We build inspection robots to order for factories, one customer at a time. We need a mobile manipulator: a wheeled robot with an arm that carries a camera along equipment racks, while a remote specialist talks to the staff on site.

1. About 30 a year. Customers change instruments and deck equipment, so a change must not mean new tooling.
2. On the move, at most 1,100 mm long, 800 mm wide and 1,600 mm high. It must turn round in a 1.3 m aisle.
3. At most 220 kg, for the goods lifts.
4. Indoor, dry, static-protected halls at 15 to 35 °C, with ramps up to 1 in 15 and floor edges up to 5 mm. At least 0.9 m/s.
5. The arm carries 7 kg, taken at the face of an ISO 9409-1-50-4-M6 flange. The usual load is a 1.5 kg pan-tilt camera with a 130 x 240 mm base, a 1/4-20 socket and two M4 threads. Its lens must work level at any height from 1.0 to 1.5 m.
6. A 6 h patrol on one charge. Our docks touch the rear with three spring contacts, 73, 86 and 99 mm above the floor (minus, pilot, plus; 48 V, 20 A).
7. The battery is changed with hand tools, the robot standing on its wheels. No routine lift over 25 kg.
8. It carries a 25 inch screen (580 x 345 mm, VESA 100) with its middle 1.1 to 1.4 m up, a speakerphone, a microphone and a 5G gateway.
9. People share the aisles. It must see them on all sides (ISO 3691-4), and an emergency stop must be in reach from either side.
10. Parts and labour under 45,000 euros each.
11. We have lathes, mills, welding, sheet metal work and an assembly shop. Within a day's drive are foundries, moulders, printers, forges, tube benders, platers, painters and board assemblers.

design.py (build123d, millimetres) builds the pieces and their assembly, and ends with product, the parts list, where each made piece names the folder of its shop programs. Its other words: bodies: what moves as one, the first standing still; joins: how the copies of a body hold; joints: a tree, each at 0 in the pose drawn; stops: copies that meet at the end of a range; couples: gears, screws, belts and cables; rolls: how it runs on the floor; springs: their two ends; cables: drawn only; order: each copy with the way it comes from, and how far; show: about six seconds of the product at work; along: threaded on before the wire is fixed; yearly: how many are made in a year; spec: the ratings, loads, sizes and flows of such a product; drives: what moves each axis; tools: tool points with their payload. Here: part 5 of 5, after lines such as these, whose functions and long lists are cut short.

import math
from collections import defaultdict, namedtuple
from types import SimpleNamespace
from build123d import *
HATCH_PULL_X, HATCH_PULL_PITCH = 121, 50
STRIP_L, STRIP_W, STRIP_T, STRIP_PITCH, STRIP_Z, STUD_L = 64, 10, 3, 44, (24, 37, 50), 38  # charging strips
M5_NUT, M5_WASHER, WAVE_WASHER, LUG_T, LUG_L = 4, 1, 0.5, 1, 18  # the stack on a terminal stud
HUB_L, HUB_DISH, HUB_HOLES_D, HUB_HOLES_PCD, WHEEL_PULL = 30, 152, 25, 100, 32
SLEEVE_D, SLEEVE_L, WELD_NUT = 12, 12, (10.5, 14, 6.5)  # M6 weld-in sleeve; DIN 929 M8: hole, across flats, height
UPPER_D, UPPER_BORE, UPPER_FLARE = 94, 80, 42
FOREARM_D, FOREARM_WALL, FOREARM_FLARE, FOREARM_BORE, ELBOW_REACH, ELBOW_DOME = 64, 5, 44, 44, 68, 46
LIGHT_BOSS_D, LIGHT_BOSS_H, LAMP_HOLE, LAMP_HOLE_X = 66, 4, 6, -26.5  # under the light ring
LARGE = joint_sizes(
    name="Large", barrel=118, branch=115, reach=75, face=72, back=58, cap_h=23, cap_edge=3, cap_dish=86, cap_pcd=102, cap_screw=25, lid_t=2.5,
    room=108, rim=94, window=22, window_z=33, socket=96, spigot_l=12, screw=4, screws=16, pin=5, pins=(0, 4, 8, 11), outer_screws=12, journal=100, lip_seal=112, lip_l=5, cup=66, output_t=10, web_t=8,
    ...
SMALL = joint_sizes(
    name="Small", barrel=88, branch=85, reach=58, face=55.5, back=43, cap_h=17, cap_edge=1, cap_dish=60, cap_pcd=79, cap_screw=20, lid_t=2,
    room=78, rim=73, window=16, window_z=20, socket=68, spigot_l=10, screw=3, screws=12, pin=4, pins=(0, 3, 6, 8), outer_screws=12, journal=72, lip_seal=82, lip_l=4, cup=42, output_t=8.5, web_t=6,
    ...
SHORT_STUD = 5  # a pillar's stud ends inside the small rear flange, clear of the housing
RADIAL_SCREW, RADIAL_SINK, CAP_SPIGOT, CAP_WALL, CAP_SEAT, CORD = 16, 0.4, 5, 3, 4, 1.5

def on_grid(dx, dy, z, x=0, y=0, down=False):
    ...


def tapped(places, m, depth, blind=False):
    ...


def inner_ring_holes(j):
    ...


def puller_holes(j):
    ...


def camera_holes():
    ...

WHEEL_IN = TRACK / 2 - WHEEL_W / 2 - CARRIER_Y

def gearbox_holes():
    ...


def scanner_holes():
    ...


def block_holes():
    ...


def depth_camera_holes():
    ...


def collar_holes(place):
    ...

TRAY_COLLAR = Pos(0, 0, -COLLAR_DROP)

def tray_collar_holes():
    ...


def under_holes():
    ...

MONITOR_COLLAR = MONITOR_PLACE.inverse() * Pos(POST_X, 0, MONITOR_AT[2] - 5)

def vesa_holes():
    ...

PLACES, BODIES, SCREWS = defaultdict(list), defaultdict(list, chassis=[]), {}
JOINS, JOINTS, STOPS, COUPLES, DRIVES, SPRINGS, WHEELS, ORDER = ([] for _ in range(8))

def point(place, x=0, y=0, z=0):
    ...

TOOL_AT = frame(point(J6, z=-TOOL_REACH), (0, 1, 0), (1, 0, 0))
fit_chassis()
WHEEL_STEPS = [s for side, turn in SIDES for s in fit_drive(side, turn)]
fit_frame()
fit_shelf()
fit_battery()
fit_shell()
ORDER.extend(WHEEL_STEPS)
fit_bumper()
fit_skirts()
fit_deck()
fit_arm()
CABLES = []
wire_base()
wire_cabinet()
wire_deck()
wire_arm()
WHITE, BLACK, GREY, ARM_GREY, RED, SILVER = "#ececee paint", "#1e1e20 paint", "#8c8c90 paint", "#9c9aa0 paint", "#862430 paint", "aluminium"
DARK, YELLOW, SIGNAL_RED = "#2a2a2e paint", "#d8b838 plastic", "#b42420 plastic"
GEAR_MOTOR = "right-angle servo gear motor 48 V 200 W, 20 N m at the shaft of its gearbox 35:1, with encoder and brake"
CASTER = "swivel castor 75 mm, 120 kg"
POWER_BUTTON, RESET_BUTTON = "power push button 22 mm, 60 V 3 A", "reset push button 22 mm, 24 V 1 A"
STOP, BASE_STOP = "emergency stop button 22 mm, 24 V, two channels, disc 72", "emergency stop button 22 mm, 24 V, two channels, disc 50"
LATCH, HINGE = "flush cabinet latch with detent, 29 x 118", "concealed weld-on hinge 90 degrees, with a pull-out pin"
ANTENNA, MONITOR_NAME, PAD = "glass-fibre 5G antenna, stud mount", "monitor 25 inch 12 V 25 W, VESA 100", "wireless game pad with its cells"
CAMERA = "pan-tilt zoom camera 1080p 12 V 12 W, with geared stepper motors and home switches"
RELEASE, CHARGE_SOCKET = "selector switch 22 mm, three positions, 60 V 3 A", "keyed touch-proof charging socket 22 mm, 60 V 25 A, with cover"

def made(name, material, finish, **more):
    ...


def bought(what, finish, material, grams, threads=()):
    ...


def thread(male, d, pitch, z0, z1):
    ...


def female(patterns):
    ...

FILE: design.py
def joint_pieces(j):
    g, bar = j.grams, "aluminium 6061-T6"
    reducer, tail = f"strain wave reducer {j.gear}, 100:1, with crossed roller bearing", "sealed ball bearing {}-2RS, {} x {} x {}".format(j.tail_name, *j.tail_bearing)
    motor, brake = f"frameless brushless motor {j.stator} x {j.stack_l}, 48 V {j.motor}", f"spring-applied brake 48 V 6 W, {j.brake_nm} N m"
    shop = {"housing": ("aluminium A356", RED), "cap": (bar, SILVER), "front flange": (bar, SILVER), "rear flange": (bar, SILVER), "output flange": (bar, SILVER),
            "motor shaft": ("alloy steel 42CrMo4", "steel"), "cable tube": ("mild steel S235", "steel"), "brake hub": ("steel C45", "steel"), "driver board": ("FR4", "green plastic")}
    pieces = {name: made(f"{j.name} {name}", *how) for name, how in shop.items()} | {
        "band": made(f"{j.name} band", "aluminium 5052-H32", SILVER, flexible=True),
        "stator": bought(motor, "copper", "steel", g["stator"]),
        "rotor": bought(motor, "blackened steel", "steel", g["rotor"]),
        "bearing inner ring": {"bought": f"BEARING {j.bearing_name}"},
        "bearing outer ring": {"bought": f"BEARING {j.bearing_name}"},
        "tube bearing inner ring": bought(tail, "steel", "steel", j.tail_bearing[0] / 8),
        "tube bearing outer ring": bought(tail, "steel", "steel", j.tail_bearing[1] / 10),
        "flexspline": bought(reducer, "steel", "steel", g["flex"]),
        "wave generator": bought(reducer, "steel", "steel", g["wave"]),
        "circular spline": bought(reducer, "steel", "steel", g["spline"]),
        "output bearing outer ring": bought(reducer, "blackened steel", "steel", g["outer"]),
        "output bearing inner ring": bought(reducer, "steel", "steel", g["inner"], female(inner_ring_holes(j))),
        "shaft seal": bought(f"shaft seal {j.bearing[0]} x {j.seal[0]} x {j.seal[1]} NBR", "black rubber", "rubber NBR", 2),
        "lip seal": bought(f"lip seal {j.journal} x {j.lip_seal} x {j.lip_l} NBR", "black rubber", "rubber NBR", j.lip_l),
        "tip seal": bought("shaft seal {} x {} x {} NBR".format(*j.tip_seal), "black rubber", "rubber NBR", 1.5),
        "cap O-ring": {"bought": f"ORING {j.rim - 2 * CORD:g}x{CORD}"},
        "brake": bought(brake, "blackened steel", "steel", g["brake"]),
        "brake disc": bought(brake, "steel", "steel", g["disc"]),
        "motor encoder ring": bought(f"magnetic encoder ring {j.code_d} x {j.hub_head}, incremental", "blackened steel", "steel", j.code_d * j.code_l // 8),
        "output encoder ring": bought(f"magnetic encoder ring {j.code_d} x {j.tube[0]}, absolute 19 bit", "blackened steel", "steel", j.code_d * j.code_l // 5, female(puller_holes(j))),
        "encoder reader": bought(f"two-sided encoder read head {j.board_d} mm with battery-free turn counter, 3.3 V 0.1 W, SPI", "blue plastic", "FR4", j.board_d // 5)}
    return {f"{j.name} {name}": piece for name, piece in pieces.items()}


BUTTON_THREAD = [thread(True, 22, 1, 0, -16)]
PIECES = {
    "Floor plate": made("Floor plate", "mild steel S235", BLACK),
    "Bulkhead": made("Bulkhead", "mild steel S235", BLACK),
    "Caster bridge": made("Caster bridge", "mild steel S235", BLACK),
    "Scanner bracket": made("Scanner bracket", "mild steel S235", BLACK),
    "Jack pad": made("Jack pad", "mild steel S235", BLACK),
    "Top plate": made("Top plate", "aluminium 5052-H32", BLACK),
    "Battery clamp": made("Battery clamp", "steel DC01", BLACK),
    "Battery": bought("lithium iron phosphate battery 48 V 20 Ah with handle, BMS protection and thermistor, for use in parallel", DARK, "aluminium", 9500),
    "Battery pad": bought("self-adhesive rubber pad 36 x 20 x 4", "black rubber", "rubber", 4),
    "Battery buffer": bought("self-adhesive rubber buffer 100 x 50 x 15", "black rubber", "rubber", 86),
    "Floor grommet": bought("rubber grommet 14", "black rubber", "rubber", 1),
    "Drive carrier": made("Drive carrier", "aluminium 6061-T6", SILVER),
    "Guide bush": bought("sintered bronze plain bush 16 x 20 x 30", "bronze", "bronze", 24),
    "Guide rod": made("Guide rod", "steel C45", "steel"),
    "Drive spring": made("Drive spring", "spring steel", "blackened steel"),
    "Gear motor": bought(GEAR_MOTOR, DARK, "aluminium", 3300, female(gearbox_holes())),
    "Gear motor shaft": bought(GEAR_MOTOR, "steel", "steel", 420, female([tapped([Pos(0, 0, WHEEL_IN + HUB_L - 1)], 8, 20)])),
    "Wheel hub": made("Wheel hub", "aluminium 6061-T6", "aluminium"),
    "Tyre": bought("bonded polyurethane tread 200 x 50, 92 Shore A", "#202020 rubber", "polyurethane", 510),
    "Wheel washer": bought("shaft end washer 8.4 x 30 x 3", "zinc steel", "steel", 15),
    "Caster plate": bought(CASTER, "zinc steel", "steel", 260),
    "Caster fork": bought(CASTER, "zinc steel", "steel", 240),
    "Caster wheel": bought(CASTER, "#303030 rubber", "polyurethane", 190),
    "Antistatic strap": bought("conductive antistatic drag strap with eyelet", "black rubber", "rubber", 8),
    "Vehicle controller": bought("vehicle controller 24 V 15 W with inertial unit, CAN and Ethernet", DARK, "aluminium", 850),
    "Wheel drive": bought("two-axis servo amplifier 48 V 2 x 20 A, CANopen, with safe torque off, encoder outputs, brake outputs and a brake release input", DARK, "aluminium", 900),
    "Contactor": bought("DC contactor 48 V 100 A, coil 24 V with diode", DARK, "plastic", 380),
    "Fuse holder": bought("fuse holder with two fuses 58 V 30 A, outputs joined", DARK, "plastic", 120),
    "Horn": bought("voice annunciator 24 V 5 W", DARK, "plastic", 200),
    "Laser scanner": bought("safety laser scanner 275 degrees 24 V 4 W, with switchable fields", "#101010 plastic", "plastic", 670, female(scanner_holes())),
    "Scanner mount": bought("levelling mount for a laser scanner, 2 degrees each way", DARK, "aluminium", 70),
    "Charging block": made("Charging block", "acetal (POM)", "black plastic"),
    "Charging strip": made("Charging strip", "copper", "nickel"),
    "Terminal stud": bought(f"brass stud M5 x {STUD_L}", "brass", "brass", 5.5, [thread(True, 5, 0.8, STRIP_T + 1, STUD_L)]),
    "Earth stud": bought("copper-plated weld stud M5 x 12", "copper", "steel", 1.8, [thread(True, 5, 0.8, 0, 12)]),
    "Ring lug M5": bought("tinned ring lug M5, 6 mm2", "nickel", "copper", 2.5),
    "Obstacle sensor": bought("ultrasonic obstacle sensor 24 V 1 W", "#101010 plastic", "plastic", 140, female(block_holes())),
    "Left skirt": made("Left skirt", "steel DC01", WHITE),
    "Right skirt": made("Right skirt", "steel DC01", WHITE),
    "End skirt": made("End skirt", "steel DC01", WHITE),
    "Scanner corner": made("Scanner corner", "PA12", WHITE),
    "Plain corner": made("Plain corner", "PA12", WHITE),
    "Control pod": made("Control pod", "PA12", WHITE),
    "Hatch": made("Hatch", "steel DC01", BLACK),
    "Name hatch": made("Name hatch", "steel DC01", GREY),
    "Hatch pull": bought("bar pull 50 mm", "aluminium", "aluminium", 8, female([tapped(on_grid(0, HATCH_PULL_PITCH, 0, down=True), 3, 6)])),
    "Light bar": bought("LED light bar 24 V 6 W with opal diffuser", "#10f090 plastic", "polycarbonate", 85),
    "Bumper": bought("safety edge with switch strip, 24 V", "#202022 rubber", "rubber", 700),
    "Bumper splice": made("Bumper splice", "aluminium 5052-H32", "aluminium"),
    "Power button body": bought(POWER_BUTTON, "black plastic", "plastic", 40, BUTTON_THREAD),
    "Power button head": bought(POWER_BUTTON, "#c8483c plastic", "plastic", 5),
    "Reset button body": bought(RESET_BUTTON, "chrome", "plastic", 30, BUTTON_THREAD),
    "Reset button head": bought(RESET_BUTTON, "#1c4c9c plastic", "plastic", 3),
    "Base stop button body": bought(BASE_STOP, YELLOW, "plastic", 40, BUTTON_THREAD),
    "Base stop button head": bought(BASE_STOP, SIGNAL_RED, "plastic", 12),
    "Stop button body": bought(STOP, YELLOW, "plastic", 45, BUTTON_THREAD),
    "Stop button head": bought(STOP, SIGNAL_RED, "plastic", 12),
    "Button nut": bought("ring nut M22 x 1", "black plastic", "plastic", 3, [thread(False, 22, 1, 0, -5)]),
    "Wi-Fi antenna": bought("Wi-Fi antenna with bulkhead connector", "black plastic", "plastic", 20, [thread(True, 6, 1, 0, -8)]),
    "Top rail": made("Top rail", "mild steel S235", GREY),
    "Bottom rail": made("Bottom rail", "mild steel S235", GREY),
    "Cross rail": made("Cross rail", "mild steel S235", GREY),
    "Frame post": made("Frame post", "mild steel S235", GREY),
    "Side wall": made("Side wall", "steel DC01", WHITE),
    "Front wall": made("Front wall", "steel DC01", WHITE),
    "Rear wall": made("Rear wall", "steel DC01", WHITE),
    "Top ring": made("Top ring", "steel DC01", WHITE),
    "Door frame": made("Door frame", "steel DC01", WHITE),
    "Door": made("Door", "steel DC01", WHITE),
    "Door rib": made("Door rib", "steel DC01", WHITE),
    "Sensor bracket": made("Sensor bracket", "steel DC01", WHITE),
    "Mullion": made("Mullion", "mild steel S235", WHITE),
    "Vent mesh": made("Vent mesh", "steel DC01", WHITE),
    "Rim": made("Rim", "ABS", WHITE),
    "Deck": made("Deck", "aluminium 6061-T6", "#a2a2a4 paint"),
    "Latch": bought(LATCH, "#8a8868 paint", "zinc", 130),
    "Latch cam": bought(LATCH, "zinc steel", "steel", 18),
    "Hinge base": bought(HINGE, WHITE, "steel", 30),
    "Hinge leaf": bought(HINGE, WHITE, "steel", 40),
    "Side trim strip": made("Side trim strip", "acrylic", "#85858a plastic"),
    "End trim strip": made("End trim strip", "acrylic", "#85858a plastic"),
    "Side trim tape": bought("double-sided foam tape 0.5 mm, for the side strip", "#8c8c90 rubber", "foam", 3),
    "End trim tape": bought("double-sided foam tape 0.5 mm, for the end strip", "#8c8c90 rubber", "foam", 2),
    "Window tape": bought("double-sided foam tape 0.5 mm, for the window", "black rubber", "foam", 2),
    "Rim tape": bought("double-sided foam sheet 0.8 mm, for the rim", "#ececee rubber", "foam", 60),
    "Sensor window": made("Sensor window", "acrylic", "#0c0c0c plastic"),
    "Depth camera": bought("depth camera USB 5 V 2.5 W", DARK, "plastic", 300, female(depth_camera_holes())),
    "Front camera": bought("wide-angle camera USB 5 V 1 W, 24 mm barrel", "#34343a plastic", "plastic", 25),
    "Recessed grip": bought("recessed grip 122 x 44", "#909094 plastic", "ABS", 35),
    "Shelf": made("Shelf", "steel DC01", "zinc steel"),
    "Edging": bought("self-adhesive edge protector for 2 mm sheet", "black rubber", "rubber", 8),
    "Service panel": made("Service panel", "steel DC01", "zinc steel"),
    "Brake release switch": bought(RELEASE, "chrome", "plastic", 45, BUTTON_THREAD),
    "Brake release knob": bought(RELEASE, "black plastic", "plastic", 4),
    "Charging socket": bought(CHARGE_SOCKET, "black plastic", "plastic", 35, BUTTON_THREAD),
    "Charging socket cover": bought(CHARGE_SOCKET, "black rubber", "rubber", 2),
    "Fan bracket": made("Fan bracket", "steel DC01", "zinc steel"),
    "Fan": bought("fan 120 mm 24 V 3 W", "black plastic", "plastic", 150),
    "Fan guard": bought("wire finger guard 120 mm", "chrome", "steel", 30),
    "Arm controller": bought("arm controller 48 V 30 A, logic 24 V, with brake chopper, CAN, safety and brake release inputs", DARK, "aluminium", 1100),
    "Computer": bought("fanless industrial computer 12 V 45 W", DARK, "aluminium", 2200),
    "Network switch": bought("Ethernet switch 24 V 4 W, 8 ports", DARK, "aluminium", 250),
    "DIN rail": bought("top hat rail EN 60715 35 x 7.5 x 540", "zinc steel", "steel", 175),
    "Circuit breaker": bought("DC circuit breaker 60 V 25 A, three single poles, with rail clip", "#d8d8d0 plastic", "plastic", 360),
    "Charge relay": bought("DC relay 60 V 30 A, coil 48 V with diode, auxiliary contact, with rail clip", "#d8d8d0 plastic", "plastic", 110),
    "Safety controller": bought("modular safety controller 24 V 8 W: 20 inputs, two for safety edges, 8 outputs, two-axis speed monitor, with rail clip", YELLOW, "plastic", 700),
    "Fuse block": bought("fuse block 60 V, ten ways with fuses of 1 to 15 A and their returns, with rail clip", "#909094 plastic", "plastic", 170),
    "Converter 24 V": bought("DC converter 48 V to 24 V 240 W, with rail clip", "aluminium", "plastic", 700),
    "Converter 12 V": bought("DC converter 48 V to 12 V 240 W, with rail clip", "aluminium", "plastic", 700),
    "I/O module": bought("CANopen I/O module 24 V 2 W, with rail clip", "#d8d8d0 plastic", "plastic", 160),
    "Terminal block": bought("terminal block 60 V 125 A, with rail clip", "#909094 plastic", "plastic", 260),
    "Grommet": bought("rubber grommet 36", "black rubber", "rubber", 10),
    "Antenna rail": made("Antenna rail", "aluminium 5052-H32", BLACK),
    "Antenna base": bought(ANTENNA, "nickel", "brass", 90, [thread(True, 8, 1.25, 0, -10)]),
    "Antenna rod": bought(ANTENNA, "white plastic", "plastic", 60),
    "Whip antenna": bought("whip antenna, stud mount", "black plastic", "plastic", 25, [thread(True, 8, 1.25, 0, -10)]),
    "Post foot": made("Post foot", "mild steel S235", "#6e7076 paint"),
    "Post boss": made("Post boss", "mild steel S235", "#6e7076 paint"),
    "Post ring": bought("rubber collar for a 40 mm post", "black rubber", "rubber", 16),
    "Post": made("Post", "mild steel S235", "#6e7076 paint"),
    "Post plug": bought("ribbed tube plug 40", "black plastic", "plastic", 8),
    "Tray collar": bought("pole clamp 40 mm with tray stub", "#6e7076 paint", "aluminium", 420, female(tray_collar_holes() + collar_holes(TRAY_COLLAR))),
    "Tray": made("Tray", "aluminium 5052-H32", "#8c8c90 paint"),
    "Speakerphone": bought("conference speakerphone USB 5 V 5 W", "#18181a plastic", "plastic", 650, female(under_holes())),
    "Gateway": bought("5G gateway 12 V 15 W", "#18181a plastic", "plastic", 700, female(under_holes())),
    "Monitor": bought(MONITOR_NAME, "#18181a plastic", "plastic", 2900, female(vesa_holes())),
    "Screen": bought(MONITOR_NAME, "#8f8fb4 plastic", "glass", 900),
    "Monitor head": bought("VESA 100 head with pole clamp 40 mm", "#6e7076 paint", "aluminium", 450, female(collar_holes(MONITOR_COLLAR))),
    "Microphone": bought("gooseneck microphone on a weighted foot, 5 V", "#141416 plastic", "plastic", 620),
    "Game pad": bought(PAD, "#c4c6ca plastic", "plastic", 190),
    "Game pad grips": bought(PAD, "#141416 plastic", "plastic", 95),
    "Adapter plate": made("Adapter plate", "aluminium 6061-T6", SILVER),
    "Foot": made("Foot", "aluminium 6061-T6", ARM_GREY),
    "Base connector": bought("keyed M23 socket with plug, 48 V 30 A and CAN", "nickel", "brass", 150, [thread(True, 20, 1.5, 0, -14)]),
    "Upper arm": made("Upper arm", "aluminium 6061-T6", ARM_GREY),
    "Forearm": made("Forearm", "aluminium A356", ARM_GREY),
    "Tool flange": made("Tool flange", "aluminium 6061-T6", SILVER),
    "Tool socket": bought("keyed M8 tool socket 24 V 1.5 A, six poles, with lead", "black plastic", "plastic", 5, [thread(True, 8, 1.25, 2, -9)]),
    "Tool board": made("Tool board", "FR4", "green plastic"),
    "Light cap": made("Light cap", "aluminium 6061-T6", SILVER),
    "Light ring": made("Light ring", "acrylic", "#70f090 plastic"),
    "Light O-ring": {"bought": f"ORING {LIGHT_BOSS_D - 2 * CORD:g}x{CORD}"},
    "LED ring": bought("RGB LED ring 12 V 1 W", "white plastic", "plastic", 6),
    "Teach button": bought("push button 3.3 V, 46 mm cap", "#18181a plastic", "plastic", 18),
    "Camera bracket": made("Camera bracket", "aluminium 6061-T6", "#b8b8b0 paint"),
    "Tripod screw": bought("tripod screw 1/4-20 x 15", "stainless steel", "stainless steel", 6, [thread(True, 6.35, 1.27, 0, -15)]),
    "Camera base": bought(CAMERA, "#1c1c1e plastic", "plastic", 700, [thread(False, 6.35, 1.27, 0, 9), *female(camera_holes())]),
    "Camera top": bought(CAMERA, "#b4b4b8 plastic", "plastic", 80),
    "Camera yoke": bought(CAMERA, "#141416 plastic", "plastic", 230),
    "Camera head": bought(CAMERA, "#b0acac plastic", "plastic", 380),
    "Camera back": bought(CAMERA, "#1c1c1e plastic", "plastic", 20),
    "Camera lens": bought(CAMERA, "#1c1c1e plastic", "plastic", 40),
    "Upper arm strap": bought(f"webbing cable strap with eye, {UPPER_D} mm", "#e0d030 fabric", "fabric", 10),
    "Upper arm strap eye": bought(f"webbing cable strap with eye, {UPPER_D} mm", "chrome", "steel", 15),
    "Forearm strap": bought(f"webbing cable strap with eye, {FOREARM_D} mm", "#e0d030 fabric", "fabric", 10),
    "Forearm strap eye": bought(f"webbing cable strap with eye, {FOREARM_D} mm", "chrome", "steel", 15),
    "Lead bush": bought("slit silicone cable bush 8 x 7 x 6", "white rubber", "silicone", 0.1),
    "Pillar M3x25": bought("hexagon pillar M3 x 25, male and female", "brass", "brass", 5.0, [thread(True, 3, 0.5, 0, -6), thread(False, 3, 0.5, 25, 19)]),
    "Pillar M3x18": bought(f"hexagon pillar M3 x 18, male and female, stud {SHORT_STUD} long", "brass", "brass", 3.7, [thread(True, 3, 0.5, 0, -SHORT_STUD), thread(False, 3, 0.5, 18, 12)]),
    "Pillar M3x10": bought("hexagon pillar M3 x 10, male and female", "brass", "brass", 2.2, [thread(True, 3, 0.5, 0, -6), thread(False, 3, 0.5, 10, 4)]),
    "Pillar M3x8": bought("hexagon pillar M3 x 8, male and female", "brass", "brass", 1.8, [thread(True, 3, 0.5, 0, -6), thread(False, 3, 0.5, 8, 2)]),
    "Weld nut M8": bought("hexagon weld nut DIN 929 M8", BLACK, "steel", 6, [thread(False, 8, 1.25, WELD_NUT[2], -0.9)]),
    "Sleeve M6": bought("weld-in threaded sleeve M6, 12 x 12", GREY, "steel", 8, [thread(False, 6, 1, 0, -SLEEVE_L)]),
    "Insert M4": {"bought": "INSERT M4x6"},
    "Clinch nut M3": {"bought": "CLINCH M3"},
    "Clinch nut M4": {"bought": "CLINCH M4"},
    "Lock nut M3": {"bought": "ISO10511 M3"},
    "Lock nut M4": {"bought": "ISO10511 M4"},
    "Dowel 6x12": {"bought": "ISO2338 6x12"},
    "Thin nut M6": {"bought": "ISO4035 M6"},
    "Brass nut M5": bought("brass hexagon nut DIN 934 M5", "brass", "brass", 1.2, [thread(False, 5, 0.8, M5_NUT, 0)]),
    "Washer M5": {"bought": "ISO7089 M5"},
    "Wave washer M5": {"bought": "DIN137 M5"},
    "Wide washer M8": bought("wide washer ISO 7093 8.4 x 24 x 2", "zinc steel", "steel", 6),
    "Clinch stud M3x10": {"bought": "STUD M3x10"},
    "Dowel 6x28": {"bought": "ISO2338 6x28"},
    "Spring pin 4x16": bought("coiled spring pin ISO 8750 4 x 16", "blackened steel", "spring steel", 1),
    "Spring pin 5x16": bought("coiled spring pin ISO 8750 5 x 16", "blackened steel", "spring steel", 1.5),
    **joint_pieces(LARGE),
    **joint_pieces(SMALL),
    **{name: {"bought": f"{standard} M{m}x{length}"} for name, (standard, m, length) in SCREWS.items()}}

product = {
    "name": "Indoor inspection mobile manipulator robot",
    "yearly": 30,
    "pieces": PIECES,
    "bodies": dict(BODIES),
    "joins": JOINS,
    "joints": JOINTS,
    "stops": STOPS,
    "couples": COUPLES,
    "springs": SPRINGS,
    "drives": DRIVES,
    "tools": [{"on": "Tool flange-1", "at": point(TOOL_AT), "payload_kg": 7}],  # the arm's rating, of which the camera and its bracket take 2 kg
    "rolls": {"along": [-1, 0, 0], "wheels": WHEELS},
    # Rails
    #   48 V, 60 A: two battery packs in parallel, each with its own 30 A fuse (7 mm cables); the returns run to the terminal block. The power button switches the BMS of both, which report to the I/O module by CAN
    #   48 V switched: two contactors in series, to the wheel drive (2 x 20 A at peak), and through the breaker's third pole (25 A) to the arm controller; 6 mm cables
    #   Charging, 20 A: plus strip, charge relay, the breaker's second pole, both packs' fuses. The dock feeds the relay's coil through the pilot strip, so a flat battery charges too;
    #   the relay's auxiliary contact tells the I/O module. The charging socket on the service panel joins at the same pole, and a charger's voltage wakes the BMS
    #   24 V, 10 A: the breaker's first pole, converter, fuse block; safety controller and scanners (3 A), vehicle controller with horn and obstacle sensor (3 A),
    #   I/O module with light bars (2 A), switch and fans (1 A), and the logic of arm controller and wheel drive (1 A each)
    #   12 V, 20 A: the same pole, converter, fuse block; gateway (2 A) and computer (15 A), which passes 12 V on to monitor and pan-tilt camera, and 5 V to both front cameras, speakerphone and microphone
    #   12 V, 1 A and 3.3 V, 0.2 A: made by two step-down converters on each joint's board, for its gate drivers, lamp, controller and encoders
    #   24 V, 1 A at the tool socket: made on the tool's board, behind its own 1 A fuse; the board has two outputs and two inputs for the tool
    # Drives
    #   J1 to J6: the bus runs from the arm controller through the base connector and the hollow shafts: two wires of 4 mm2 to J3 and of 2.5 mm2 beyond, and a CAN pair.
    #   The controller plans moves to 25 A, and 30 A for seconds; one large joint at its rated torque and full speed takes 15 A. Two ring lugs share each screw post, so no board carries
    #   another's current, and lugs and CAN plugs pass through the tubes, where a PTFE braid keeps the wires from chafing. The CAN is terminated in the controller and on the tool's board
    #   Each board has its own fuse (20 A large, 5 A small); it drives its motor from plug J3 (0.14 N m/A: 14 A rated and 21 A peak; small 2.5 A and 4 A), its brake from J4,
    #   whose plug fits no other socket, and reads both encoders and the turn counter at J5; the last one has the lamp and teach button at J6
    #   Wheels: an 8 mm hybrid cable for motor, brake and encoder from the wheel drive to each gear motor; CAN from the vehicle controller
    #   Pan and tilt: drivers inside the camera, fed and commanded by the 14 mm lead along the arm
    # Safety
    #   Three stop buttons, two bumpers, two scanners and the reset button each have their own inputs on the safety controller, which also reads both wheels' encoders from the wheel drive
    #   Emergency stop (buttons): all eight drives ramp down, the contactors open, the brakes close by spring, and the reset button must be pressed
    #   Protective stop (scanners, bumpers): wheel drive and arm controller ramp down and hold, with their power on; after a scanner's stop the robot goes on by itself once the field is clear
    #   The controller picks the scanners' fields by speed and direction; under 0.3 m/s they shrink, so that the robot can come up to a rack or its dock
    #   Brake release: the selector on the service panel takes 48 V from ahead of the contactors (2 A fuse) to the wheels' brakes, or to the arm's bus, whose bridges stay off
    #   while the teach button frees one joint after the other. The safety controller keeps the contactors open until the selector is back in the middle
    # Data
    #   Computer, arm controller, vehicle controller, safety controller, gateway and both scanners meet at the Ethernet switch; horn and obstacle sensor hang on the vehicle controller
    "cables": CABLES,
    "order": ORDER,
    "show": [{"move": {"roll": 600}, "seconds": 1.4},
             {"move": {"J2": 75, "J3": -85, "J4": -10}, "seconds": 1.2},
             {"move": {"J1": -60, "J5": 30, "pan": 90}, "seconds": 1.1},
             {"move": {"J2": 110, "J3": -95, "J4": 35, "J6": 20, "tilt": -25, "pan": 180}, "seconds": 1.1},
             {"move": {"J1": 0, "J2": 75, "J3": -85, "J4": -10, "J5": 0, "J6": 0, "tilt": 20, "pan": 90}, "seconds": 1.1},
             {"move": {"J2": 0, "J3": 0, "J4": 0, "tilt": 0, "pan": 0}, "seconds": 1.1}],
    "spec": {"grams": 180000, "volts": 48, "watts": 270, "run_hours": 6, "mates": [["Tool flange-1", "PCD 50"], ["Foot-1", "PCD 132"], ["Monitor head-1", "VESA 100"]]},
}
